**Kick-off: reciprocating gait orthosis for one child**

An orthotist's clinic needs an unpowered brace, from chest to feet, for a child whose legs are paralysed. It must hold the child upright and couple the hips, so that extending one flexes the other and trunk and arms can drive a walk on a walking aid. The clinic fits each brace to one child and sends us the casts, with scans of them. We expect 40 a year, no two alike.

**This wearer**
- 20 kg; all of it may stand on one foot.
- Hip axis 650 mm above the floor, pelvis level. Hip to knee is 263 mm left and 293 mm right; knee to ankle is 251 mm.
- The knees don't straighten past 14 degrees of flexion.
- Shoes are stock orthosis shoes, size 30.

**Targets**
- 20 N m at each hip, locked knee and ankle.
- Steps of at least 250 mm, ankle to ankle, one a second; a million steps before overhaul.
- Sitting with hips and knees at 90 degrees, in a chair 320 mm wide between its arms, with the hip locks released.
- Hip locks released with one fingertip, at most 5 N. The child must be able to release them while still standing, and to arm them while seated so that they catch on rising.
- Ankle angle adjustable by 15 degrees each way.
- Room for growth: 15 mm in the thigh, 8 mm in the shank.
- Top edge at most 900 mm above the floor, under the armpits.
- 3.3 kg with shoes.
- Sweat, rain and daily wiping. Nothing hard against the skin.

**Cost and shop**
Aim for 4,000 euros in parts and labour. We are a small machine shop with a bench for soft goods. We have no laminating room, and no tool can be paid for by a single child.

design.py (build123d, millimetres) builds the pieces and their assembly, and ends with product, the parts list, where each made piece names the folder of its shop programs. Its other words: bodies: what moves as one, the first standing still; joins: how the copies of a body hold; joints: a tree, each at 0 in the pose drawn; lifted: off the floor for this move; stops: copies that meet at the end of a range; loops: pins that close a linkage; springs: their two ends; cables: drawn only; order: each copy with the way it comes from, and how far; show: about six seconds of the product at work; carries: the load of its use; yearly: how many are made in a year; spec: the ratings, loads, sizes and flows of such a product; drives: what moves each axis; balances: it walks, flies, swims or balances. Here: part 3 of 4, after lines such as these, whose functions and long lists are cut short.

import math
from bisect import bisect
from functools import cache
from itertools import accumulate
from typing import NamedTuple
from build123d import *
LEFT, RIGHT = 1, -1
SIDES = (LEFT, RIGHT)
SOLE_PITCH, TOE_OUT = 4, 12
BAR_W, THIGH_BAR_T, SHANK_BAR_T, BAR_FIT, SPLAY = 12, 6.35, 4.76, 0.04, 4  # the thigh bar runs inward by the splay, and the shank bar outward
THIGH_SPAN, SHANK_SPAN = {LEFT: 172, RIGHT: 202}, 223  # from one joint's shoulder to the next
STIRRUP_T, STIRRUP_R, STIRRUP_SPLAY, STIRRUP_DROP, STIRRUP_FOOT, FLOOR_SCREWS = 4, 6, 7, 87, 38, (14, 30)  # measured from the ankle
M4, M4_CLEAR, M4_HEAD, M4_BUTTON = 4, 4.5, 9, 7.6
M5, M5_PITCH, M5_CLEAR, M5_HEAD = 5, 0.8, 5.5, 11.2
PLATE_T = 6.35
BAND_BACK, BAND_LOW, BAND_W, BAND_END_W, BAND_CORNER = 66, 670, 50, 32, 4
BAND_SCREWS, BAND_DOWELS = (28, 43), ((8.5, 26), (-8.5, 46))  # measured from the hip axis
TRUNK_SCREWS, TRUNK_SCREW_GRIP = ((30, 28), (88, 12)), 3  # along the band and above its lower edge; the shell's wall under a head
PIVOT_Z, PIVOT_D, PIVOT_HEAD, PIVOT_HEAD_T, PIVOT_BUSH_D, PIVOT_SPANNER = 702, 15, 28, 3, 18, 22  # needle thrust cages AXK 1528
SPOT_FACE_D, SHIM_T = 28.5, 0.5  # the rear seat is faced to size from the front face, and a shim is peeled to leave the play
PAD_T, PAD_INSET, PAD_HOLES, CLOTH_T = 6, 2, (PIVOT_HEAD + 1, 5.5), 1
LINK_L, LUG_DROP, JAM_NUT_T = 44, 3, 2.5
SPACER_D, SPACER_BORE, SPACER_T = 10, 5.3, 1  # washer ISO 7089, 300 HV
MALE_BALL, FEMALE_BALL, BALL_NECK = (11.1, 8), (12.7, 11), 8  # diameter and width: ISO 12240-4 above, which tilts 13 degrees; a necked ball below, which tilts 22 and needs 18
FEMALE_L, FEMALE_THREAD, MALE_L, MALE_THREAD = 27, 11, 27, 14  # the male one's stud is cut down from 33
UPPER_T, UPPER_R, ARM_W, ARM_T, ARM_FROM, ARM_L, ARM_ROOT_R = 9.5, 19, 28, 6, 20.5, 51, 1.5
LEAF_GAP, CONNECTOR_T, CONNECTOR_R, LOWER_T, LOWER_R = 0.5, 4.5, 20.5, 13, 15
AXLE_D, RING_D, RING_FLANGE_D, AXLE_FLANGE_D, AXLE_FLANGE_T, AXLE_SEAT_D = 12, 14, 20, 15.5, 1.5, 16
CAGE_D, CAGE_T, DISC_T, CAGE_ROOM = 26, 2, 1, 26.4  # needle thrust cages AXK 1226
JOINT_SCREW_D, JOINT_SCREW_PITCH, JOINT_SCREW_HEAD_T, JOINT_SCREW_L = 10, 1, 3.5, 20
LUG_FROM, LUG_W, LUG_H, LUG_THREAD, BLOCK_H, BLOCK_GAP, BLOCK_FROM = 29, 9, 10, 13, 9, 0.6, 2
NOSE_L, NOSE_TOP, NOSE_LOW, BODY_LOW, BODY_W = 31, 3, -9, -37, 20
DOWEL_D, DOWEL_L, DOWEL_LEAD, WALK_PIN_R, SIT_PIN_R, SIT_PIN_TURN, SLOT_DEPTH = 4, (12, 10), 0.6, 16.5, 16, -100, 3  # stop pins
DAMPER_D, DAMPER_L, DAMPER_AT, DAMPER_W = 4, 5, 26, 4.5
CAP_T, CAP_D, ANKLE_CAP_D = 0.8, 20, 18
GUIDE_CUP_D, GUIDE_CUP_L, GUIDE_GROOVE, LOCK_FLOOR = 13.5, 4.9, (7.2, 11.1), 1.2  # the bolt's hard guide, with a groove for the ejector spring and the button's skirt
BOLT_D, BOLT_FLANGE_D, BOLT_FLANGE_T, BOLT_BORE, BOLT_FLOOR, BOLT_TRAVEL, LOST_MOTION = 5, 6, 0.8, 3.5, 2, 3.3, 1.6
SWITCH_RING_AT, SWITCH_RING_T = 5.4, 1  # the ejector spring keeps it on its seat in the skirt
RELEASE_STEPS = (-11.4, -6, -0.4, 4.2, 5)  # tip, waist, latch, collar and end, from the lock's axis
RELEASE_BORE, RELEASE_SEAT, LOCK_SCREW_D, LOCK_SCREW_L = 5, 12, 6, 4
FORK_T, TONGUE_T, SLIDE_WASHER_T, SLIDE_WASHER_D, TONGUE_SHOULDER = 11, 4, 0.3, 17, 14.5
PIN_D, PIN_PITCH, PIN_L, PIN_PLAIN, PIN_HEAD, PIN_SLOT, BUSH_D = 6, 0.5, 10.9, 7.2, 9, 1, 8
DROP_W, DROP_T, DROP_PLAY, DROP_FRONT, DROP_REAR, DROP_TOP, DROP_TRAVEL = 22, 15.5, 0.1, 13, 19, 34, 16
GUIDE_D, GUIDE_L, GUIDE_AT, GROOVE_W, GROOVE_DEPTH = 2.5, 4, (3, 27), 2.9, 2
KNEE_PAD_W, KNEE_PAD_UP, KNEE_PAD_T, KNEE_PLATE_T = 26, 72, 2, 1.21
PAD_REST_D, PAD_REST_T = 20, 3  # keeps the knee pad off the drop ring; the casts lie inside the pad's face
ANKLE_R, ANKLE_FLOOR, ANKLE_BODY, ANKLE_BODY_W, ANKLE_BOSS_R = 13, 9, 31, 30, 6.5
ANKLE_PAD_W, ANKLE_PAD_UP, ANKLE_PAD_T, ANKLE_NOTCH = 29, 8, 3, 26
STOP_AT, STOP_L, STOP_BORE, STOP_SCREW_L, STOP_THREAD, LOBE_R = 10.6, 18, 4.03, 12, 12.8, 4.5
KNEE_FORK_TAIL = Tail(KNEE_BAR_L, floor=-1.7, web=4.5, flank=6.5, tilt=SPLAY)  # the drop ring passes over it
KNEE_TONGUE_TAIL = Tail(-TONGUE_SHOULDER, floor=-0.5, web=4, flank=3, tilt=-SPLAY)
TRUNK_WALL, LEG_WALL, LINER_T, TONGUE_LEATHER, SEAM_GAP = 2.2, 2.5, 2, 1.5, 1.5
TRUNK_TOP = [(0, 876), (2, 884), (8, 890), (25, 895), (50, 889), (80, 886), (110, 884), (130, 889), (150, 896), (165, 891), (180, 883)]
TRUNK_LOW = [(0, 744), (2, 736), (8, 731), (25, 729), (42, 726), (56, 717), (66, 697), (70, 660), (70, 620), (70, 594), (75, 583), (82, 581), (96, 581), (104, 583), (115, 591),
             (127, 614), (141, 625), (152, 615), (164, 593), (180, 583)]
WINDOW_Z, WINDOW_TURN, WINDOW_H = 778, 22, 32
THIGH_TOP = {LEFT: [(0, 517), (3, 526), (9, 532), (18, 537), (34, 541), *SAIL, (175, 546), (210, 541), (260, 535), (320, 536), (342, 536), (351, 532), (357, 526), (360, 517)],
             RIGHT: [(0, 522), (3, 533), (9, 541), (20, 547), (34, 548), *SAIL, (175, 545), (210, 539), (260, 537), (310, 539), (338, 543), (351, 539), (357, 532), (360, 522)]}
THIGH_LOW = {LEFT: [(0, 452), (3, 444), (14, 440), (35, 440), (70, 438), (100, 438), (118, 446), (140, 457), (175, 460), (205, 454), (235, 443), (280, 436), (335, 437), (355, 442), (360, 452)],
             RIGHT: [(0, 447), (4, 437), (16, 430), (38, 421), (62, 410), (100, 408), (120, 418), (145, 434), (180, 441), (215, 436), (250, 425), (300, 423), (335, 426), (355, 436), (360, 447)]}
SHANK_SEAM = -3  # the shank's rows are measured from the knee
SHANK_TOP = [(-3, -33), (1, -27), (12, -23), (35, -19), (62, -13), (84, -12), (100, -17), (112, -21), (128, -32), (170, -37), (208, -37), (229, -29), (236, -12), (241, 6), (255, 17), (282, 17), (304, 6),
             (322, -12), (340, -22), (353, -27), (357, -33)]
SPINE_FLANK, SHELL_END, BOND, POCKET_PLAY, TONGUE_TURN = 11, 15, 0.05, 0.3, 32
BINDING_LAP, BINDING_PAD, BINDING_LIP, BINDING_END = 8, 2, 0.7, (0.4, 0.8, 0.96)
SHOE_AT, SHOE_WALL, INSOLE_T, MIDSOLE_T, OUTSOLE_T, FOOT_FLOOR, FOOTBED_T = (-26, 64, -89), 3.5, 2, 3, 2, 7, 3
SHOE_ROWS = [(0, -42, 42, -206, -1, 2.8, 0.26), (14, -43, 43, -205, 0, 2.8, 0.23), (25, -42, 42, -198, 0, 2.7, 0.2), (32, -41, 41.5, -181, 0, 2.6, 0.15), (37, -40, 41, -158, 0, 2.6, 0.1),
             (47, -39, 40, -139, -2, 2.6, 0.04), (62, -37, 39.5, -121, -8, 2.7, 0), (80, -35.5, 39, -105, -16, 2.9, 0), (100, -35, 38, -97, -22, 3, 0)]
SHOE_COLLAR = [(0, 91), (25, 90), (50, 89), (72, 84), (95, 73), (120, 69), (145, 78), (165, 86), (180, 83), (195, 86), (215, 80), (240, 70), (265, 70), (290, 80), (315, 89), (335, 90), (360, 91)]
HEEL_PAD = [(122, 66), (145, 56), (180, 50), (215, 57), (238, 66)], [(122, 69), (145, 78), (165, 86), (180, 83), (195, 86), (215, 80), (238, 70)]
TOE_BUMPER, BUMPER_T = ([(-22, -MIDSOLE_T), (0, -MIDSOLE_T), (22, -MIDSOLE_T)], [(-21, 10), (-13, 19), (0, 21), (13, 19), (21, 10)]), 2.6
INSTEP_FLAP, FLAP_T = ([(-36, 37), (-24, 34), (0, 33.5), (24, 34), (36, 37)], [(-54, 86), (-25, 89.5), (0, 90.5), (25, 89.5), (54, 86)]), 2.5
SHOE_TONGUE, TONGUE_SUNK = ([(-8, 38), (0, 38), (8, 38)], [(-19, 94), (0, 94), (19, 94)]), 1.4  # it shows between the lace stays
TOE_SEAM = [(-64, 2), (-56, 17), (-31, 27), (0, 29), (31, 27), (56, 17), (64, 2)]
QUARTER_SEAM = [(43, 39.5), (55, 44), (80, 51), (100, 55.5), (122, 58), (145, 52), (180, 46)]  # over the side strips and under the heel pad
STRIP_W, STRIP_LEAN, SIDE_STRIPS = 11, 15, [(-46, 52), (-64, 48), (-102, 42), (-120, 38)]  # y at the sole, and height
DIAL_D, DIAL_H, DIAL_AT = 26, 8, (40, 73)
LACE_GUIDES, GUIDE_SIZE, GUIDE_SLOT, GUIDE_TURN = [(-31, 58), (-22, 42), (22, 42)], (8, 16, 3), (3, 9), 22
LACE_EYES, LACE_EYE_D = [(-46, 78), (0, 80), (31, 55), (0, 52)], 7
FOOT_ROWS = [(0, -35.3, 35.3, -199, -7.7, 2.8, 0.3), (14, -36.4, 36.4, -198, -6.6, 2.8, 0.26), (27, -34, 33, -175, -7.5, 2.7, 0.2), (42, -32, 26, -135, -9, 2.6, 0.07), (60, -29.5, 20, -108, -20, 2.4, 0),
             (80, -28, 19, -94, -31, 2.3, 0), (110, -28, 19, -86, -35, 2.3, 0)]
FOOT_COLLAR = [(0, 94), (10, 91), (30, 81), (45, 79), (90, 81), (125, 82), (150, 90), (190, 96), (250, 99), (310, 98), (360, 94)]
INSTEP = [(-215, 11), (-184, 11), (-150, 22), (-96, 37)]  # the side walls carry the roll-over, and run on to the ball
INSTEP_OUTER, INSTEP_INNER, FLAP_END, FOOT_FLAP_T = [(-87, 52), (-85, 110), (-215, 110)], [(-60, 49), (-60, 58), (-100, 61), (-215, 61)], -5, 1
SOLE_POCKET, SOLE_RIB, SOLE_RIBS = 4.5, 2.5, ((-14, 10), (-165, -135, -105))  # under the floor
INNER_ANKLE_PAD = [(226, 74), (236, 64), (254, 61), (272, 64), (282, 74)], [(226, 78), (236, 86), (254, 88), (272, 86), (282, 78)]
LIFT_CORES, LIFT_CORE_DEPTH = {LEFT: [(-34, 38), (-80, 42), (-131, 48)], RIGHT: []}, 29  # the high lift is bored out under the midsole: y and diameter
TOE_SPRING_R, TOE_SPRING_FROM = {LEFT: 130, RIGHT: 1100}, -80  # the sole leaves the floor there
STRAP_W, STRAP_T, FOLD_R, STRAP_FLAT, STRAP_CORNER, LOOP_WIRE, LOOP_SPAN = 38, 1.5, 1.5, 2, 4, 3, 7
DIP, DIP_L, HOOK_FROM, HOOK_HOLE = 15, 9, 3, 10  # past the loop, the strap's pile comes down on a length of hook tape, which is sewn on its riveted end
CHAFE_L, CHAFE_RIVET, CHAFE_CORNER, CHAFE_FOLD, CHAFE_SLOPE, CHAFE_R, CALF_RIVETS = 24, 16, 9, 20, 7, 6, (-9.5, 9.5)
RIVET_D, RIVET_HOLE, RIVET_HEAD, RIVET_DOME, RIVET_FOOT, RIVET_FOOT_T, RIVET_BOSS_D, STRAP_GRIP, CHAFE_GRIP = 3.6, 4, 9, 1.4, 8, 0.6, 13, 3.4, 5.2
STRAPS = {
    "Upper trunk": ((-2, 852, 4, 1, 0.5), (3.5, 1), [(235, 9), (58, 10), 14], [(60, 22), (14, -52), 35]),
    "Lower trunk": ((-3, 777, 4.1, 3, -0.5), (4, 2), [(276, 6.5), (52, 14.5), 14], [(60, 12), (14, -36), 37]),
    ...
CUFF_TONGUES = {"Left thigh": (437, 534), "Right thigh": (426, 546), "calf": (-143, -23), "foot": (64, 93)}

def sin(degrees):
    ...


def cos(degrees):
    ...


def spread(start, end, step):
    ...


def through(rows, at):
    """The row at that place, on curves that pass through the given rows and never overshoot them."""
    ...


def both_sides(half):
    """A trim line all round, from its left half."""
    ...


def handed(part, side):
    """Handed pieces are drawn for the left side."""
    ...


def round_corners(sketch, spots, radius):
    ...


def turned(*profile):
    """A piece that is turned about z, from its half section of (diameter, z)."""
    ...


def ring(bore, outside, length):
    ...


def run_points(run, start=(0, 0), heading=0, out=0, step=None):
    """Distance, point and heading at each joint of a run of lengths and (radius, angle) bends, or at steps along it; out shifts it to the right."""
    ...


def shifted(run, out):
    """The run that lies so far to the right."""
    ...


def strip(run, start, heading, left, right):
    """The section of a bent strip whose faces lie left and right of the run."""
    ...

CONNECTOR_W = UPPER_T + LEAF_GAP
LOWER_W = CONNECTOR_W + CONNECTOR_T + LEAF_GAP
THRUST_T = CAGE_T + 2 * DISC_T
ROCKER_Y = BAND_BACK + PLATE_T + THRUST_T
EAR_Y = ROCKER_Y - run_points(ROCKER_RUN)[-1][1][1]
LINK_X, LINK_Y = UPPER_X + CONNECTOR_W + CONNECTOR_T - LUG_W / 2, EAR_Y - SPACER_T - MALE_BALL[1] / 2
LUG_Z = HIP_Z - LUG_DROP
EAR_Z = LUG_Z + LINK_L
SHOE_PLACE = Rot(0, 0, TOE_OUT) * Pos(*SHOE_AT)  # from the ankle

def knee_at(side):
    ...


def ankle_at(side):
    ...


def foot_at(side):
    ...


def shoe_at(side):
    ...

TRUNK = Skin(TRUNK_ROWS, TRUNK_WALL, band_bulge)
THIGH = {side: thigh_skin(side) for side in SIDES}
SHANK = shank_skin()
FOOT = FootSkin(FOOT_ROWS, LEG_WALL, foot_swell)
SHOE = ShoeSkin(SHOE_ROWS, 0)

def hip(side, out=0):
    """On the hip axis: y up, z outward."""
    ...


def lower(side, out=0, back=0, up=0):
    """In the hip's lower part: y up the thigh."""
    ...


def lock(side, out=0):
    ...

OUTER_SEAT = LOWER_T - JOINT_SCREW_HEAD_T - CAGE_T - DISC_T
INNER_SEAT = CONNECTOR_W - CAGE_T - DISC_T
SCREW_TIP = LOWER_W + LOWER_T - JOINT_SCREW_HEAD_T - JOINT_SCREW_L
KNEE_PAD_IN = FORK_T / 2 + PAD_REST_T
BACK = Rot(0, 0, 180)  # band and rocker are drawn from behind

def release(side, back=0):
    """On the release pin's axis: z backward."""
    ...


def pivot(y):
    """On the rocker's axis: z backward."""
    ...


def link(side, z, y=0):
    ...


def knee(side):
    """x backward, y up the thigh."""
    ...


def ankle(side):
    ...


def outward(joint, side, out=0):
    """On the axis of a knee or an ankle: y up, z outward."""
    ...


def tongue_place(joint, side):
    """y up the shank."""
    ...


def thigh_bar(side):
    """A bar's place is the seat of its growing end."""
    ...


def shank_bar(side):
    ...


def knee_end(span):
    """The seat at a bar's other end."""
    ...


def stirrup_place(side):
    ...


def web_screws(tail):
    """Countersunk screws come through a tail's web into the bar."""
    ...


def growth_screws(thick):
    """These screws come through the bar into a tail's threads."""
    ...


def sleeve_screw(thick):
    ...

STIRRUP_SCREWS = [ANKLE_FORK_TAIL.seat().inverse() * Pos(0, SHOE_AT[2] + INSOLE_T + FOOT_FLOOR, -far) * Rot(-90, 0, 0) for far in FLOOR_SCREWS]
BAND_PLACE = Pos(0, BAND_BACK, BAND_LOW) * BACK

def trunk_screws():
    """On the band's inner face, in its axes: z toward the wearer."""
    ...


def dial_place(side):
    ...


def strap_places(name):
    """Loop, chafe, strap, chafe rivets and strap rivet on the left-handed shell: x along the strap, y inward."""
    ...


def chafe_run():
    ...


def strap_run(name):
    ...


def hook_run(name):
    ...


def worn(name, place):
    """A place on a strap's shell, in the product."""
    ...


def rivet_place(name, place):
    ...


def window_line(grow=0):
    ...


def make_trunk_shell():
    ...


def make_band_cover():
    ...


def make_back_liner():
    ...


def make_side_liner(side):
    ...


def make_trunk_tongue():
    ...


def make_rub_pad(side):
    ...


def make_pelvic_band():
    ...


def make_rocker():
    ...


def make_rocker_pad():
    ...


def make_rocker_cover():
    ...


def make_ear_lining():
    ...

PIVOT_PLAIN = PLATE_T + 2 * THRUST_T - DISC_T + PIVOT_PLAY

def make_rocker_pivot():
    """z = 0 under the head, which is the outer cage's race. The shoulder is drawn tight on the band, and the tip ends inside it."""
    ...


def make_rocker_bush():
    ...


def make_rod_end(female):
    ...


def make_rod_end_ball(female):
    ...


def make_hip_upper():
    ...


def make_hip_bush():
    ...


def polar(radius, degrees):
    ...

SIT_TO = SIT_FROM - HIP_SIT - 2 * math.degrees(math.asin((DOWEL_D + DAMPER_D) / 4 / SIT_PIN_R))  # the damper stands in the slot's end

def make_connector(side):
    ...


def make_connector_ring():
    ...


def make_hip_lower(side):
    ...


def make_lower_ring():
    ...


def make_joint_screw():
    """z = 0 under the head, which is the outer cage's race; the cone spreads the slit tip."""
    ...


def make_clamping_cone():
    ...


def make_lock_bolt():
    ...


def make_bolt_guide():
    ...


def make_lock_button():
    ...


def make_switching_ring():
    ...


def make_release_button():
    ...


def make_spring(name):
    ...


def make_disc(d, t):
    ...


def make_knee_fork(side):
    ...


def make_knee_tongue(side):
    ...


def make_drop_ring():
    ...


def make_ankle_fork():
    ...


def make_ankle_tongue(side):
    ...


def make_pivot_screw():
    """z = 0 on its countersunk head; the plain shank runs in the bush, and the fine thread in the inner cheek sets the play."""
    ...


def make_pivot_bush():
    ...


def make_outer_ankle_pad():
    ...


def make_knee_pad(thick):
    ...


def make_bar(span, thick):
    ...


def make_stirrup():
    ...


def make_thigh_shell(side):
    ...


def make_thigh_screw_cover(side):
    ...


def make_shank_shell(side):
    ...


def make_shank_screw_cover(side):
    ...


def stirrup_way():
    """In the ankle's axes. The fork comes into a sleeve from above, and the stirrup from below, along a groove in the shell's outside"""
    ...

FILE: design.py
@cache
def foot_shell():
    floor, top, joint = INSOLE_T + FOOT_FLOOR, FOOT_ROWS[-1][0], shoe_at(LEFT).inverse() * outward(ankle, LEFT)
    with BuildPart(mode=Mode.PRIVATE) as shell:
        add(FOOT.trim(FOOT.tube(INSOLE_T, top, LEG_WALL, 2, 3) - FOOT.tube(floor, top + 1, 0, 3, 5), FOOT_COLLAR, deep=4, high=26))
        for edge, way in ((INSTEP_OUTER, 1), (INSTEP_INNER, -1)):
            with BuildSketch(Plane.YZ.offset(FLAP_END)) as opening:
                Polygon(*INSTEP, *edge, align=None)
                round_corners(opening, INSTEP[1:], 30)
                round_corners(opening, edge[:2], 4)
            extrude(amount=way * 60, mode=Mode.SUBTRACT)
        add(joint * stirrup_way(), mode=Mode.SUBTRACT)
        with BuildSketch():
            add(Face(plan(FOOT, INSOLE_T, -1)))
            with Locations(*[(x, 0) for x in SOLE_RIBS[0]], *[Pos(0, y) * Rot(0, 0, 90) for y in SOLE_RIBS[1]]):
                Rectangle(SOLE_RIB, 400, mode=Mode.SUBTRACT)
            with Locations(SHOE_PLACE.inverse() * Pos(0, 0, SHOE_AT[2])):
                Rectangle(200, ANKLE_BODY_W, mode=Mode.SUBTRACT)
        extrude(amount=INSOLE_T + SOLE_POCKET, dir=(0, 0, 1), mode=Mode.SUBTRACT)
    return shell.part


def make_foot_shell(side):
    return handed(foot_shell(), side)


def make_cuff_tongue(name, side):
    """The leather under a cuff's slit."""
    skin, seam = {"calf": (SHANK, SHANK_SEAM), "foot": (FOOT, 0)}.get(name, (THIGH[side], 0))
    low, high = ([(seam + TONGUE_TURN * t, z + way * (abs(t) == 1) * 5) for t in (-1, -0.7, 0, 0.7, 1)] for z, way in zip(CUFF_TONGUES[name], (1, -1)))
    return handed(skin.draped(skin.line(low, 2), skin.line(high, 2), -TONGUE_LEATHER, 0, seam), side)


def make_inner_ankle_pad(side):
    return handed(FOOT.draped(*[FOOT.line(marks, 2) for marks in INNER_ANKLE_PAD], -LINER_T, 0, INNER_ANKLE_PAD[0][2][0]), side)


def plan(skin, z, out):
    return Wire(Edge.make_spline([skin.point(t, z) + Vector(*tuple(skin.normal(t, z))[:2]).normalized() * out - (0, 0, z) for t in range(0, 360, 10)], periodic=True))


def footbed_face(side):
    return handed(Face(plan(FOOT, INSOLE_T + FOOT_FLOOR, -0.8)), side).faces()[0]


def make_footbed(side):
    with BuildPart() as bed:
        extrude(footbed_face(side), FOOTBED_T, dir=(0, 0, 1))
    return bed.part


def lift_face(side):
    """In the foot's axes, with z = 0 on the face that is bonded."""
    return handed(Face(plan(SHOE, 0, 1.5)).moved(Rot(0, 0, TOE_OUT) * Pos(*SHOE_AT[:2])), side).faces()[0]


def tread(side):
    """Run, start and heading of the outsole's underside, from behind the heel to beyond the toe, as y and z in the lift's axes."""
    heel, radius = SHOE_AT[1] + 20, TOE_SPRING_R[side]
    start = Vector(0, heel, -ankle_at(side).position.Z).rotate(Axis.X, -SOLE_PITCH)
    return [heel - TOE_SPRING_FROM, (radius, -math.degrees(85 / radius))], (start.Y, start.Z - SHOE_AT[2] + MIDSOLE_T), 180 - SOLE_PITCH


def outsole_rim(side):
    """Round the lift's outline, half way through the outsole: x, and the distance along the tread, y, z and the heading."""
    run, start, heading = tread(side)
    mid = run_points(shifted(run, OUTSOLE_T / 2), run_points(run, start, heading, OUTSOLE_T / 2)[0][1], heading, step=2)
    rows, outline = [(y, far, z, way) for far, (y, z), way in mid[::-1]], lift_face(side).outer_wire()
    return [(p.X, far, p.Y, z, way) for p in (outline @ t for t in spread(0, 1, 1 / 80)[:-1]) for far, z, way in [through(rows, p.Y)]]


def make_outsole(side):
    rim = outsole_rim(side)
    rails = [Edge.make_spline([Vector(x, y + out * sin(way), z - out * cos(way)) for x, _, y, z, way in rim], periodic=True, parameters=list(range(len(rim) + 1))) for out in (-OUTSOLE_T, OUTSOLE_T)]
    with BuildPart() as blank:
        with BuildSketch(Plane.YZ):
            add(strip(*tread(side), 0, OUTSOLE_T))
        extrude(amount=100, both=True)
    return min(blank.part.split(Face.make_surface_from_curves(*rails), Keep.ALL), key=lambda part: part.bounding_box().size.X)


def lift_cores(side):
    return [(tuple((SHOE_PLACE * Pos(0, y)).position)[:2], d) for y, d in LIFT_CORES[side]]


def make_sole_lift(side):
    with BuildPart() as lift:
        with BuildSketch(Plane.YZ):
            add(strip(*tread(side), -OUTSOLE_T, 80))
        extrude(amount=100, both=True)
        extrude(lift_face(side), 100, dir=(0, 0, -1), mode=Mode.INTERSECT)
        for spot, d in lift_cores(side):
            with Locations(spot):
                Hole(d / 2, LIFT_CORE_DEPTH)
    return lift.part




def side_strip(foot, height, side):
    """Straight, as seen from the side."""
    def corner(edge, z, out):
        y = foot + edge * STRIP_W / 2 - z * math.tan(math.radians(STRIP_LEAN))
        return SHOE.level(side * bisect(range(18000), y, key=lambda k: SHOE.point(k / 100, z).Y) / 100, z, out)

    return Solid.make_loft([Wire.make_polygon([corner(edge, z, out) for edge, out in ((1, -1.5), (1, 1.2), (-1, 1.2), (-1, -1.5))]) for z in spread(3, height, 5)])

@cache
def shoe_upper():
    top = SHOE_ROWS[-1][0]
    with BuildPart(mode=Mode.PRIVATE) as upper:
        add(SHOE.trim(SHOE.tube(0, top, 0, 4) - SHOE.tube(INSOLE_T, top + 1, -SHOE_WALL, 4), SHOE_COLLAR, deep=6, high=5))
        add([side_strip(*size, side) for size in SIDE_STRIPS for side in SIDES])
        add([SHOE.bead(seam, 2, 1) for seam in (TOE_SEAM, both_sides(QUARTER_SEAM))])
    return upper.part


def make_shoe(side):
    return handed(shoe_upper(), side)


def make_instep_flap(side):
    """Tongue and lace stays, with the guides for the lace."""
    with BuildPart() as flap:
        add(SHOE.patch(*INSTEP_FLAP, 0, FLAP_T))
        add(SHOE.patch(*SHOE_TONGUE, FLAP_T - TONGUE_SUNK, FLAP_T + 2), mode=Mode.SUBTRACT)
        with BuildSketch(*[SHOE.plane(*spot, FLAP_T + GUIDE_SIZE[2]) * Rot(0, 0, math.copysign(GUIDE_TURN, spot[0])) for spot in LACE_GUIDES]):
            RectangleRounded(*GUIDE_SIZE[:2], 1.5)
            Rectangle(*GUIDE_SLOT, mode=Mode.SUBTRACT)
        extrude(amount=-GUIDE_SIZE[2] - 1.5)
        with BuildSketch(*[SHOE.plane(*spot, 0.7) for spot in LACE_EYES]):
            Circle(LACE_EYE_D / 2)
        extrude(amount=FLAP_T + 1)
    return handed(flap.part, side)


def make_heel_pad(side):
    return handed(SHOE.patch(*HEEL_PAD, 0, 2.5), side)


def make_toe_bumper(side):
    """It runs down over the midsole."""
    return handed(SHOE.patch(*TOE_BUMPER, 0, BUMPER_T) - make_midsole(LEFT), side)


def make_midsole(side):
    with BuildPart() as sole:
        extrude(Face(plan(SHOE, 0, 1.5)), MIDSOLE_T, dir=(0, 0, -1))
    return handed(sole.part, side)


def make_dial():
    with BuildPart() as dial:
        add(turned((0, 0), (DIAL_D - 2, 0), (DIAL_D - 2, 2), (DIAL_D, 2), (DIAL_D, DIAL_H - 1.5), (DIAL_D - 3, DIAL_H), (DIAL_D - 7, DIAL_H), (DIAL_D - 8, DIAL_H - 0.8), (0, DIAL_H - 0.3)))
        with PolarLocations(DIAL_D / 2 + 0.6, 16):
            Cylinder(1.4, 3 * DIAL_H, mode=Mode.SUBTRACT)
    return dial.part


# ---- Straps and bindings


def webbing(run, corner):
    with BuildPart(mode=Mode.PRIVATE) as web:
        extrude(strip(*run, STRAP_T / 2, STRAP_T / 2), STRAP_W / 2, both=True)
        fillet(web.edges().filter_by(lambda edge: abs(edge.length - STRAP_T) < 1e-4), corner)
    return web.part


def make_strap(name):
    _, _, strap, _, rivet = strap_places(name)
    with BuildPart() as web:
        add(webbing(strap_run(name), STRAP_CORNER))
        with Locations(strap.inverse() * rivet * Pos(0, 0, -STRAP_T / 2)):
            Cylinder(RIVET_HOLE / 2, STRAP_T + 1, mode=Mode.SUBTRACT)
    return web.part


def make_hook_tape(name):
    """The rivet's head lies in a hole"""
    _, _, strap, _, rivet = strap_places(name)
    with BuildPart() as tape:
        add(webbing(hook_run(name), STRAP_CORNER))
        with Locations(strap.inverse() * rivet):
            Cylinder(HOOK_HOLE / 2, 3 * STRAP_T, mode=Mode.SUBTRACT)
    return tape.part


def make_chafe(holes):
    with BuildPart() as web:
        add(webbing(chafe_run(), CHAFE_CORNER))
        with Locations(*[(CHAFE_RIVET, 0, across) for across in holes]):
            Cylinder(RIVET_HOLE / 2, 8 * STRAP_T, rotation=(90, 0, 0), mode=Mode.SUBTRACT)
    return web.part


def make_strap_loop():
    """Closed by a butt weld."""
    with BuildPart() as loop:
        with BuildSketch(Plane.XZ, mode=Mode.PRIVATE) as middle:
            SlotCenterToCenter(STRAP_W + 1, LOOP_SPAN, rotation=90)
        path = middle.sketch.wire()
        with BuildSketch(Plane(path @ 0, z_dir=path % 0)):
            Circle(LOOP_WIRE / 2)
        sweep(path=path)
    return loop.part


def make_rivet(grip):
    """As set."""
    with BuildPart() as rivet:
        with BuildSketch(Plane.XZ):
            with BuildLine():
                TangentArc((0, RIVET_DOME), (RIVET_HEAD / 2, 0.2), tangent=(1, 0))
                Polyline((RIVET_HEAD / 2, 0.2), (RIVET_HEAD / 2, 0), (RIVET_D / 2, 0), (RIVET_D / 2, -grip), (RIVET_FOOT / 2, -grip), (RIVET_FOOT / 2, -grip - RIVET_FOOT_T), (0, -grip - RIVET_FOOT_T), (0, RIVET_DOME))
            make_face()
        revolve(axis=Axis.Z)
    return rivet.part


def make_trunk_binding(rim):
    spots = window_line()[:-1] + [(179.5, WINDOW_Z - WINDOW_H)] if rim == "window" else TRUNK.line(both_sides(TRUNK_TOP if rim == "top" else TRUNK_LOW), 5, (4, 356))
    return TRUNK.binding(spots, -1 if rim == "low" else 1, LINER_T, () if rim == "window" else BINDING_END)


def make_leg_binding(rim, side):
    skin, marks, turns, hand = {
        "thigh top front": (THIGH[side], THIGH_TOP[side], (28, 79.5), 1), "thigh top rear": (THIGH[side], THIGH_TOP[side], (107.5, 338), 1),
        "thigh low front": (THIGH[side], THIGH_LOW[side], (18, 56), -1), "thigh low rear": (THIGH[side], THIGH_LOW[side], (116, 336), -1),
        "calf front": (SHANK, SHANK_TOP, (18, 60), 1), "calf rear": (SHANK, SHANK_TOP, (112, 336), 1), "foot": (FOOT, FOOT_COLLAR, (144, 352), 1)}[rim]
    return handed(skin.binding(skin.line(marks, 3.5, turns), hand), side)


# ---- Standard parts


def screw(d, length, head, socket):
    """head: its half section above the shank, as (diameter, z); socket: across flats."""
    with BuildPart(mode=Mode.PRIVATE) as part:
        add(turned((0, -length), (d * 0.78, -length), (d, d * 0.11 - length), *head, (0, head[-1][1])))
        with BuildSketch(Plane.XY.offset(head[-1][1])):
            RegularPolygon(socket / 2, 6, major_radius=False)
        extrude(amount=-d * 0.45, mode=Mode.SUBTRACT)
    return part.part


def make_countersunk(d, length):  # ISO 10642
    return screw(d, length, [(d, -0.62 * d), (2.24 * d, 0)], {3: 2, 4: 2.5, 5: 3}[d])


def make_cap_screw(d, length):  # ISO 4762
    return screw(d, length, [(d, 0), (1.7 * d, 0), (1.7 * d, 0.9 * d), (1.54 * d, d)], d - 1)


def make_button_screw(length):  # ISO 7380, M4
    return screw(M4, length, [(M4, 0), (M4_BUTTON, 0), (M4_BUTTON, 0.35), (6.8, 0.9), (5.2, 1.65), (3.2, 2.2)], 2.5)


def make_set_screw(d, length):  # ISO 4026
    return screw(d, length, [(d, 0)], d / 2)


def make_dowel(length):  # ISO 8734
    tip = DOWEL_D - DOWEL_LEAD / 2
    return turned((0, 0), (tip, 0), (DOWEL_D, DOWEL_LEAD), (DOWEL_D, length - DOWEL_LEAD), (tip, length), (0, length))


def make_nut(d, across, thick):
    with BuildPart() as nut:
        with BuildSketch():
            RegularPolygon(across / 2, 6, major_radius=False)
            Circle(d / 2, mode=Mode.SUBTRACT)
        extrude(amount=thick)
    return nut.part


if __name__ == "__main__":
    rocker_place, to_rear, to_front = Pos(0, ROCKER_Y, EAR_Z) * BACK, Rot(-90, 0, 0), Rot(90, 0, 0)
    pivots = [(joint, s) for joint in (knee, ankle) for s in SIDES]
    fittings = {name: strap_places(name) for name in STRAPS}
    hip_disc, hip_cage, cap, damper = ring(AXLE_D, CAGE_D, DISC_T), ring(AXLE_D + 0.1, CAGE_D, CAGE_T), make_disc(CAP_D, CAP_T), make_disc(DAMPER_D, DAMPER_L)
    rocker_disc, rocker_cage, outer_bearing = ring(PIVOT_D, PIVOT_HEAD, DISC_T), ring(PIVOT_D + 0.1, PIVOT_HEAD, CAGE_T), ROCKER_Y + PLATE_T
    short_screw, arm_screw, stop_screw = make_countersunk(4, 8), make_countersunk(5, 12), make_set_screw(M5, STOP_SCREW_L)
    slide_washer, guide_pin, dowel = ring(PIN_D + 0.1, SLIDE_WASHER_D, SLIDE_WASHER_T), make_disc(GUIDE_D, GUIDE_L), make_dowel(DOWEL_L[0])
    loop, chafe, calf_chafe, chafe_rivet, strap_rivet = make_strap_loop(), make_chafe((0,)), make_chafe(CALF_RIVETS), make_rivet(CHAFE_GRIP), make_rivet(STRAP_GRIP)
    # Of a pair, the first copy is on the left
    assembly = Compound(children=[
        make_trunk_shell(),  # Trunk shell-1
        make_band_cover(),  # Band cover-1
        make_back_liner(),  # Back liner-1
        make_side_liner(LEFT),  # Left liner-1
        make_side_liner(RIGHT),  # Right liner-1
        make_rub_pad(LEFT),  # Left rub pad-1
        make_rub_pad(RIGHT),  # Right rub pad-1
        make_trunk_tongue(),  # Trunk tongue-1
        make_trunk_binding("top"),  # Chest binding-1
        make_trunk_binding("low"),  # Pelvic binding-1
        make_trunk_binding("window"),  # Window binding-1
        BAND_PLACE * make_pelvic_band(),  # Pelvic band-1
        *[BAND_PLACE * place * Pos(0, 0, TRUNK_SCREW_GRIP) * short_screw for place in trunk_screws()],  # Trunk screw
        *[hip(s, ARM_T - DOWEL_L[0]) * Pos(*spot) * dowel for s in SIDES for spot in BAND_DOWELS],  # Band dowel
        rocker_place * make_rocker(),  # Rocker-1
        rocker_place * make_rocker_pad(),  # Rocker pad-1
        rocker_place * make_rocker_cover(),  # Rocker cover-1
        *[Pos(s * LINK_X, EAR_Y - CLOTH_T * (s == RIGHT), EAR_Z) * Rot(0, 0, 90 - s * 90) * to_front * make_ear_lining() for s in SIDES],  # Ear lining
        pivot(ROCKER_Y + 0.075) * make_rocker_bush(),  # Rocker bush-1
        pivot(BAND_BACK + PLATE_T + PIVOT_PLAIN) * make_rocker_pivot(),  # Rocker pivot-1
        *[pivot(y) * rocker_disc for y in (ROCKER_Y - THRUST_T, ROCKER_Y - DISC_T, outer_bearing)],  # Rocker thrust washer
        pivot(outer_bearing - SHIM_T) * ring(PIVOT_D + 0.1, PIVOT_HEAD, SHIM_T),  # Rocker shim-1
        *[pivot(y + DISC_T) * rocker_cage for y in (ROCKER_Y - THRUST_T, outer_bearing)],  # Rocker thrust cage
        *[link(s, EAR_Z) * make_rod_end(False) for s in SIDES],  # Male rod end
        *[link(s, EAR_Z) * make_rod_end_ball(False) for s in SIDES],  # Male rod end ball
        *[link(s, LUG_Z) * Rot(0, 180, 0) * make_rod_end(True) for s in SIDES],  # Female rod end
        *[link(s, LUG_Z) * make_rod_end_ball(True) for s in SIDES],  # Female rod end ball
        *[link(s, LUG_Z + FEMALE_L) * make_nut(5, 8, JAM_NUT_T) for s in SIDES],  # Jam nut
        *[link(s, EAR_Z, MALE_BALL[1] / 2) * to_rear * ring(SPACER_BORE, SPACER_D, SPACER_T) for s in SIDES],  # Link spacer
        *[link(s, EAR_Z, -MALE_BALL[1] / 2) * to_front * make_cap_screw(5, 16) for s in SIDES],  # Ear screw
        *[link(s, LUG_Z, FEMALE_BALL[1] / 2) * to_rear * make_cap_screw(5, 20) for s in SIDES],  # Link screw
        *[hip(s) * make_hip_upper() for s in SIDES],  # Hip upper part
        *[hip(s, ARM_T) * Pos(0, up) * arm_screw for s in SIDES for up in BAND_SCREWS],  # Band screw
        *[hip(s) * make_hip_bush() for s in SIDES],  # Hip bush
        *[hip(s, CONNECTOR_W + CONNECTOR_T - 0.5 - DOWEL_L[0]) * Pos(0, WALK_PIN_R) * dowel for s in SIDES],  # Walking stop pin
        *[hip(s, out) * hip_disc for out in (INNER_SEAT, LOWER_W + OUTER_SEAT) for s in SIDES],  # Hip thrust washer
        *[hip(s, out + DISC_T) * hip_cage for out in (INNER_SEAT, LOWER_W + OUTER_SEAT) for s in SIDES],  # Hip thrust cage
        hip(LEFT, CONNECTOR_W) * make_connector(LEFT),  # Left connector plate-1
        hip(RIGHT, CONNECTOR_W) * make_connector(RIGHT),  # Right connector plate-1
        *[hip(s, CONNECTOR_W + 0.05) * make_connector_ring() for s in SIDES],  # Connector ring
        *[hip(s, CONNECTOR_W + CONNECTOR_T - SLOT_DEPTH) * Pos(s * polar(SIT_PIN_R, SIT_TO)[0], polar(SIT_PIN_R, SIT_TO)[1]) * make_disc(DAMPER_D, SLOT_DEPTH) for s in SIDES],  # Flexion damper
        lower(LEFT) * make_hip_lower(LEFT),  # Left hip lower part-1
        lower(RIGHT) * make_hip_lower(RIGHT),  # Right hip lower part-1
        *[lower(s) * make_lower_ring() for s in SIDES],  # Lower ring
        *[lower(s, -SLOT_DEPTH, *polar(SIT_PIN_R, SIT_PIN_TURN)) * make_dowel(DOWEL_L[1]) for s in SIDES],  # Sitting stop pin
        *[lower(s, DAMPER_W, DAMPER_AT, NOSE_TOP + BLOCK_GAP) * to_front * damper for s in SIDES],  # Extension damper
        *[lower(s, DAMPER_W, DAMPER_AT, NOSE_TOP + BLOCK_GAP - DAMPER_L - 6) * to_front * make_set_screw(5, 6) for s in SIDES],  # Damper adjuster
        *[lower(s, LOWER_T - JOINT_SCREW_HEAD_T) * make_joint_screw() for s in SIDES],  # Joint screw
        *[hip(s, SCREW_TIP) * make_clamping_cone() for s in SIDES],  # Clamping cone
        *[lower(s, LOWER_T) * make_countersunk(3, 25) for s in SIDES],  # Cone screw
        *[lock(s) * make_bolt_guide() for s in SIDES],  # Bolt guide
        *[lock(s) * make_lock_bolt() for s in SIDES],  # Lock bolt
        *[lock(s) * make_lock_button() for s in SIDES],  # Lock button
        *[lock(s, SWITCH_RING_AT) * make_switching_ring() for s in SIDES],  # Switching ring
        *[lock(s, LOCK_FLOOR) * make_spring("ejector") for s in SIDES],  # Ejector spring
        *[lock(s, BOLT_FLOOR) * make_spring("return") for s in SIDES],  # Return spring
        *[release(s) * make_release_button() for s in SIDES],  # Release button
        *[release(s, RELEASE_STEPS[-1]) * make_spring("release") for s in SIDES],  # Release spring
        *[release(s, RELEASE_SEAT + LOCK_SCREW_L) * make_set_screw(LOCK_SCREW_D, LOCK_SCREW_L) for s in SIDES],  # Closing screw
        *[place * cap for place in [lower(s, LOWER_T) for s in SIDES] + [hip(s, -CAP_T) for s in SIDES] + [outward(knee, s, FORK_T / 2) for s in SIDES]],  # Joint cap
        *[outward(ankle, s, FORK_T / 2) * make_disc(ANKLE_CAP_D, CAP_T) for s in SIDES],  # Ankle cap
        thigh_bar(LEFT) * make_bar(THIGH_SPAN[LEFT], THIGH_BAR_T),  # Left thigh bar-1
        thigh_bar(RIGHT) * make_bar(THIGH_SPAN[RIGHT], THIGH_BAR_T),  # Right thigh bar-1
        *[shank_bar(s) * make_bar(SHANK_SPAN, SHANK_BAR_T) for s in SIDES],  # Shank bar
        *[stirrup_place(s) * make_stirrup() for s in SIDES],  # Stirrup
        *[thigh_bar(s) * knee_end(THIGH_SPAN[s]) * place * make_countersunk(4, 10) for s in SIDES for place in web_screws(KNEE_FORK_TAIL)],  # Thigh bar screw
        *[shank_bar(s) * knee_end(SHANK_SPAN) * place * short_screw for s in SIDES for place in web_screws(KNEE_TONGUE_TAIL)],  # Shank bar screw
        *[thigh_bar(s) * place * make_button_screw(12) for s in SIDES for place in growth_screws(THIGH_BAR_T)],  # Thigh growth screw
        *[shank_bar(s) * place * make_button_screw(8) for s in SIDES for place in growth_screws(SHANK_BAR_T)],  # Shank growth screw
        *[bar(s) * sleeve_screw(thick) * short_screw for bar, thick in ((thigh_bar, THIGH_BAR_T), (shank_bar, SHANK_BAR_T)) for s in SIDES],  # Shell screw
        *[stirrup_place(s) * place * short_screw for s in SIDES for place in growth_screws(STIRRUP_T)],  # Stirrup screw
        *[stirrup_place(s) * place * make_countersunk(4, 6) for s in SIDES for place in STIRRUP_SCREWS],  # Floor screw
        outward(knee, LEFT) * make_knee_fork(LEFT),  # Left knee fork-1
        outward(knee, RIGHT) * make_knee_fork(RIGHT),  # Right knee fork-1
        tongue_place(knee, LEFT) * make_knee_tongue(LEFT),  # Left knee tongue-1
        tongue_place(knee, RIGHT) * make_knee_tongue(RIGHT),  # Right knee tongue-1
        *[knee(s) * make_drop_ring() for s in SIDES],  # Drop ring
        *[knee(s) * Pos(*GUIDE_AT, z) * guide_pin for s in SIDES for z in (DROP_T / 2 - GUIDE_L, -DROP_T / 2)],  # Guide pin
        *[outward(ankle, s) * make_ankle_fork() for s in SIDES],  # Ankle fork
        tongue_place(ankle, LEFT) * make_ankle_tongue(LEFT),  # Left ankle tongue-1
        tongue_place(ankle, RIGHT) * make_ankle_tongue(RIGHT),  # Right ankle tongue-1
        *[ankle(s) * Pos(x * STOP_AT, -LOBE_R) * to_front * make_dowel(STOP_L) for s in SIDES for x in (-1, 1)],  # Ankle stop pin
        *[ankle(s) * Pos(x * STOP_AT, -LOBE_R - STOP_L - STOP_SCREW_L) * to_front * stop_screw for s in SIDES for x in (-1, 1)],  # Stop screw
        *[outward(joint, s, FORK_T / 2) * make_pivot_screw() for joint, s in pivots],  # Pivot screw
        *[outward(joint, s, 0.05 - TONGUE_T / 2) * make_pivot_bush() for joint, s in pivots],  # Pivot bush
        *[outward(joint, s, z) * slide_washer for joint, s in pivots for z in (TONGUE_T / 2, -TONGUE_T / 2 - SLIDE_WASHER_T)],  # Sliding washer
        *[outward(knee, s, -KNEE_PAD_IN) * make_disc(PAD_REST_D, PAD_REST_T) for s in SIDES],  # Knee pad rest
        *[outward(knee, s, -KNEE_PAD_IN - KNEE_PLATE_T) * make_knee_pad(KNEE_PLATE_T) for s in SIDES],  # Knee pad plate
        *[outward(knee, s, -KNEE_PAD_IN - KNEE_PLATE_T - KNEE_PAD_T) * make_knee_pad(KNEE_PAD_T) for s in SIDES],  # Knee pad
        *[outward(knee, s, -KNEE_PAD_IN - KNEE_PLATE_T - KNEE_PAD_T - CLOTH_T) * make_knee_pad(CLOTH_T) for s in SIDES],  # Knee pad facing
        *[outward(ankle, s, -FORK_T / 2 - ANKLE_PAD_T) * make_outer_ankle_pad() for s in SIDES],  # Outer ankle pad
        make_thigh_shell(LEFT),  # Left thigh shell-1
        make_thigh_screw_cover(LEFT),  # Left thigh screw cover-1
        make_cuff_tongue("Left thigh", LEFT),  # Left thigh tongue-1
        make_leg_binding("thigh top front", LEFT),  # Left thigh top front binding-1
        make_leg_binding("thigh top rear", LEFT),  # Left thigh top rear binding-1
        make_leg_binding("thigh low front", LEFT),  # Left thigh low front binding-1
        make_leg_binding("thigh low rear", LEFT),  # Left thigh low rear binding-1
        knee_at(LEFT) * make_shank_shell(LEFT),  # Left shank shell-1
        knee_at(LEFT) * make_shank_screw_cover(LEFT),  # Left shank screw cover-1
        knee_at(LEFT) * make_cuff_tongue("calf", LEFT),  # Left calf tongue-1
        knee_at(LEFT) * make_leg_binding("calf front", LEFT),  # Left calf front binding-1
        knee_at(LEFT) * make_leg_binding("calf rear", LEFT),  # Left calf rear binding-1
        shoe_at(LEFT) * make_foot_shell(LEFT),  # Left foot shell-1
        shoe_at(LEFT) * make_cuff_tongue("foot", LEFT),  # Left foot tongue-1
        shoe_at(LEFT) * make_leg_binding("foot", LEFT),  # Left foot binding-1
        shoe_at(LEFT) * make_inner_ankle_pad(LEFT),  # Left inner ankle pad-1
        shoe_at(LEFT) * Pos(0, 0, INSOLE_T + FOOT_FLOOR) * make_footbed(LEFT),  # Left footbed-1
        shoe_at(LEFT) * make_shoe(LEFT),  # Left shoe-1
        shoe_at(LEFT) * make_instep_flap(LEFT),  # Left instep flap-1
        shoe_at(LEFT) * make_heel_pad(LEFT),  # Left heel pad-1
        shoe_at(LEFT) * make_toe_bumper(LEFT),  # Left toe bumper-1
        shoe_at(LEFT) * make_midsole(LEFT),  # Left midsole-1
        foot_at(LEFT) * Pos(0, 0, SHOE_AT[2] - MIDSOLE_T) * make_sole_lift(LEFT),  # Left sole lift-1
        foot_at(LEFT) * Pos(0, 0, SHOE_AT[2] - MIDSOLE_T) * make_outsole(LEFT),  # Left outsole-1
        make_thigh_shell(RIGHT),  # Right thigh shell-1
        make_thigh_screw_cover(RIGHT),  # Right thigh screw cover-1
        make_cuff_tongue("Right thigh", RIGHT),  # Right thigh tongue-1
        make_leg_binding("thigh top front", RIGHT),  # Right thigh top front binding-1
        make_leg_binding("thigh top rear", RIGHT),  # Right thigh top rear binding-1
        make_leg_binding("thigh low front", RIGHT),  # Right thigh low front binding-1
        make_leg_binding("thigh low rear", RIGHT),  # Right thigh low rear binding-1
        knee_at(RIGHT) * make_shank_shell(RIGHT),  # Right shank shell-1
        knee_at(RIGHT) * make_shank_screw_cover(RIGHT),  # Right shank screw cover-1
        knee_at(RIGHT) * make_cuff_tongue("calf", RIGHT),  # Right calf tongue-1
        knee_at(RIGHT) * make_leg_binding("calf front", RIGHT),  # Right calf front binding-1
        knee_at(RIGHT) * make_leg_binding("calf rear", RIGHT),  # Right calf rear binding-1
        shoe_at(RIGHT) * make_foot_shell(RIGHT),  # Right foot shell-1
        shoe_at(RIGHT) * make_cuff_tongue("foot", RIGHT),  # Right foot tongue-1
        shoe_at(RIGHT) * make_leg_binding("foot", RIGHT),  # Right foot binding-1
        shoe_at(RIGHT) * make_inner_ankle_pad(RIGHT),  # Right inner ankle pad-1
        shoe_at(RIGHT) * Pos(0, 0, INSOLE_T + FOOT_FLOOR) * make_footbed(RIGHT),  # Right footbed-1
        shoe_at(RIGHT) * make_shoe(RIGHT),  # Right shoe-1
        shoe_at(RIGHT) * make_instep_flap(RIGHT),  # Right instep flap-1
        shoe_at(RIGHT) * make_heel_pad(RIGHT),  # Right heel pad-1
        shoe_at(RIGHT) * make_toe_bumper(RIGHT),  # Right toe bumper-1
        shoe_at(RIGHT) * make_midsole(RIGHT),  # Right midsole-1
        foot_at(RIGHT) * Pos(0, 0, SHOE_AT[2] - MIDSOLE_T) * make_sole_lift(RIGHT),  # Right sole lift-1
        foot_at(RIGHT) * Pos(0, 0, SHOE_AT[2] - MIDSOLE_T) * make_outsole(RIGHT),  # Right outsole-1
        *[dial_place(s) * make_dial() for s in SIDES],  # Lace dial
        worn("Upper trunk", fittings["Upper trunk"][2]) * make_strap("Upper trunk"),  # Upper trunk strap-1
        worn("Lower trunk", fittings["Lower trunk"][2]) * make_strap("Lower trunk"),  # Lower trunk strap-1
        worn("Left thigh", fittings["Left thigh"][2]) * make_strap("Left thigh"),  # Left thigh strap-1
        worn("Right thigh", fittings["Right thigh"][2]) * make_strap("Right thigh"),  # Right thigh strap-1
        worn("Left calf", fittings["Left calf"][2]) * make_strap("Left calf"),  # Left calf strap-1
        worn("Right calf", fittings["Right calf"][2]) * make_strap("Right calf"),  # Right calf strap-1
        worn("Upper trunk", fittings["Upper trunk"][2]) * make_hook_tape("Upper trunk"),  # Upper trunk hook tape-1
        worn("Lower trunk", fittings["Lower trunk"][2]) * make_hook_tape("Lower trunk"),  # Lower trunk hook tape-1
        worn("Left thigh", fittings["Left thigh"][2]) * make_hook_tape("Left thigh"),  # Left thigh hook tape-1
        worn("Right thigh", fittings["Right thigh"][2]) * make_hook_tape("Right thigh"),  # Right thigh hook tape-1
        worn("Left calf", fittings["Left calf"][2]) * make_hook_tape("Left calf"),  # Left calf hook tape-1
        worn("Right calf", fittings["Right calf"][2]) * make_hook_tape("Right calf"),  # Right calf hook tape-1
        *[worn(name, fittings[name][0]) * loop for name in STRAPS],  # Strap loop
        *[worn(name, fittings[name][1]) * chafe for name in STRAPS if "calf" not in name],  # Chafe
        *[worn(name, fittings[name][1]) * calf_chafe for name in STRAPS if "calf" in name],  # Calf chafe
        *[rivet_place(name, place) * chafe_rivet for name in STRAPS for place in fittings[name][3]],  # Chafe rivet
        *[rivet_place(name, fittings[name][4]) * strap_rivet for name in STRAPS],  # Strap rivet
    ])


# ---- Product

LAMINATE, NAVY, ROYAL, RED, TAN, BROWN = "#6aaee0 plastic", "#101c70 plastic", "#1636b8 plastic", "#b3121c plastic", "#b08c62 plastic", "#6b4420 plastic"
STEEL, HARD_STEEL, WIRE_STEEL, TITANIUM, BRONZE, BRASS = "stainless steel 303", "stainless steel 420", "stainless steel 304", "titanium grade 2", "phosphor bronze", "brass C360"
HAND = {LEFT: "Left", RIGHT: "Right"}
LEG_RIMS = ["thigh top front", "thigh top rear", "thigh low front", "thigh low rear", "calf front", "calf rear", "foot"]
KNEE_PAD = ["Knee pad rest", "Knee pad plate", "Knee pad", "Knee pad facing"]


def made(material, finish, *names, **more):
    return {name: {"folder": name.lower().replace(" ", "_"), "material": material, "finish": finish, **more} for name in names}


def bought(what, material, finish, *names, **more):
    return {name: {"bought": what, "material": material, "finish": finish, **more} for name in names}


def pair(*names):
    return [f"{hand} {name}" for name in names for hand in HAND.values()]


def thread(male, d, pitch, start, end, **more):
    return {"male": male, "d": d, "pitch": pitch, "from": list(start), "to": list(end), **more}


def copies(name, *numbers):
    return [f"{name}-{n}" for n in numbers]


def xyz(place, *point):
    return [round(c, 3) for c in (place * Pos(*point or (0, 0, 0))).position]


def way(place, *direction):
    return [round(b - a, 5) for a, b in zip(place.position, (place * Pos(*direction)).position)]


def put(names, toward, travel=30):
    return {"put": names if isinstance(names, list) else [names], "from": list(toward), "travel": travel}


def lead(name, *moves):
    return {"put": [name], "path": [list(move) for move in moves]}


def in_place(how, *names):
    return [{"put": [name], "in_place": how} for name in names]


def group(name, first, *steps):
    return {"group": name, "steps": [{"put": [first]}, *steps]}


DOWN, FRONT, REAR = (0, 0, -1), (0, -1, 0), (0, 1, 0)
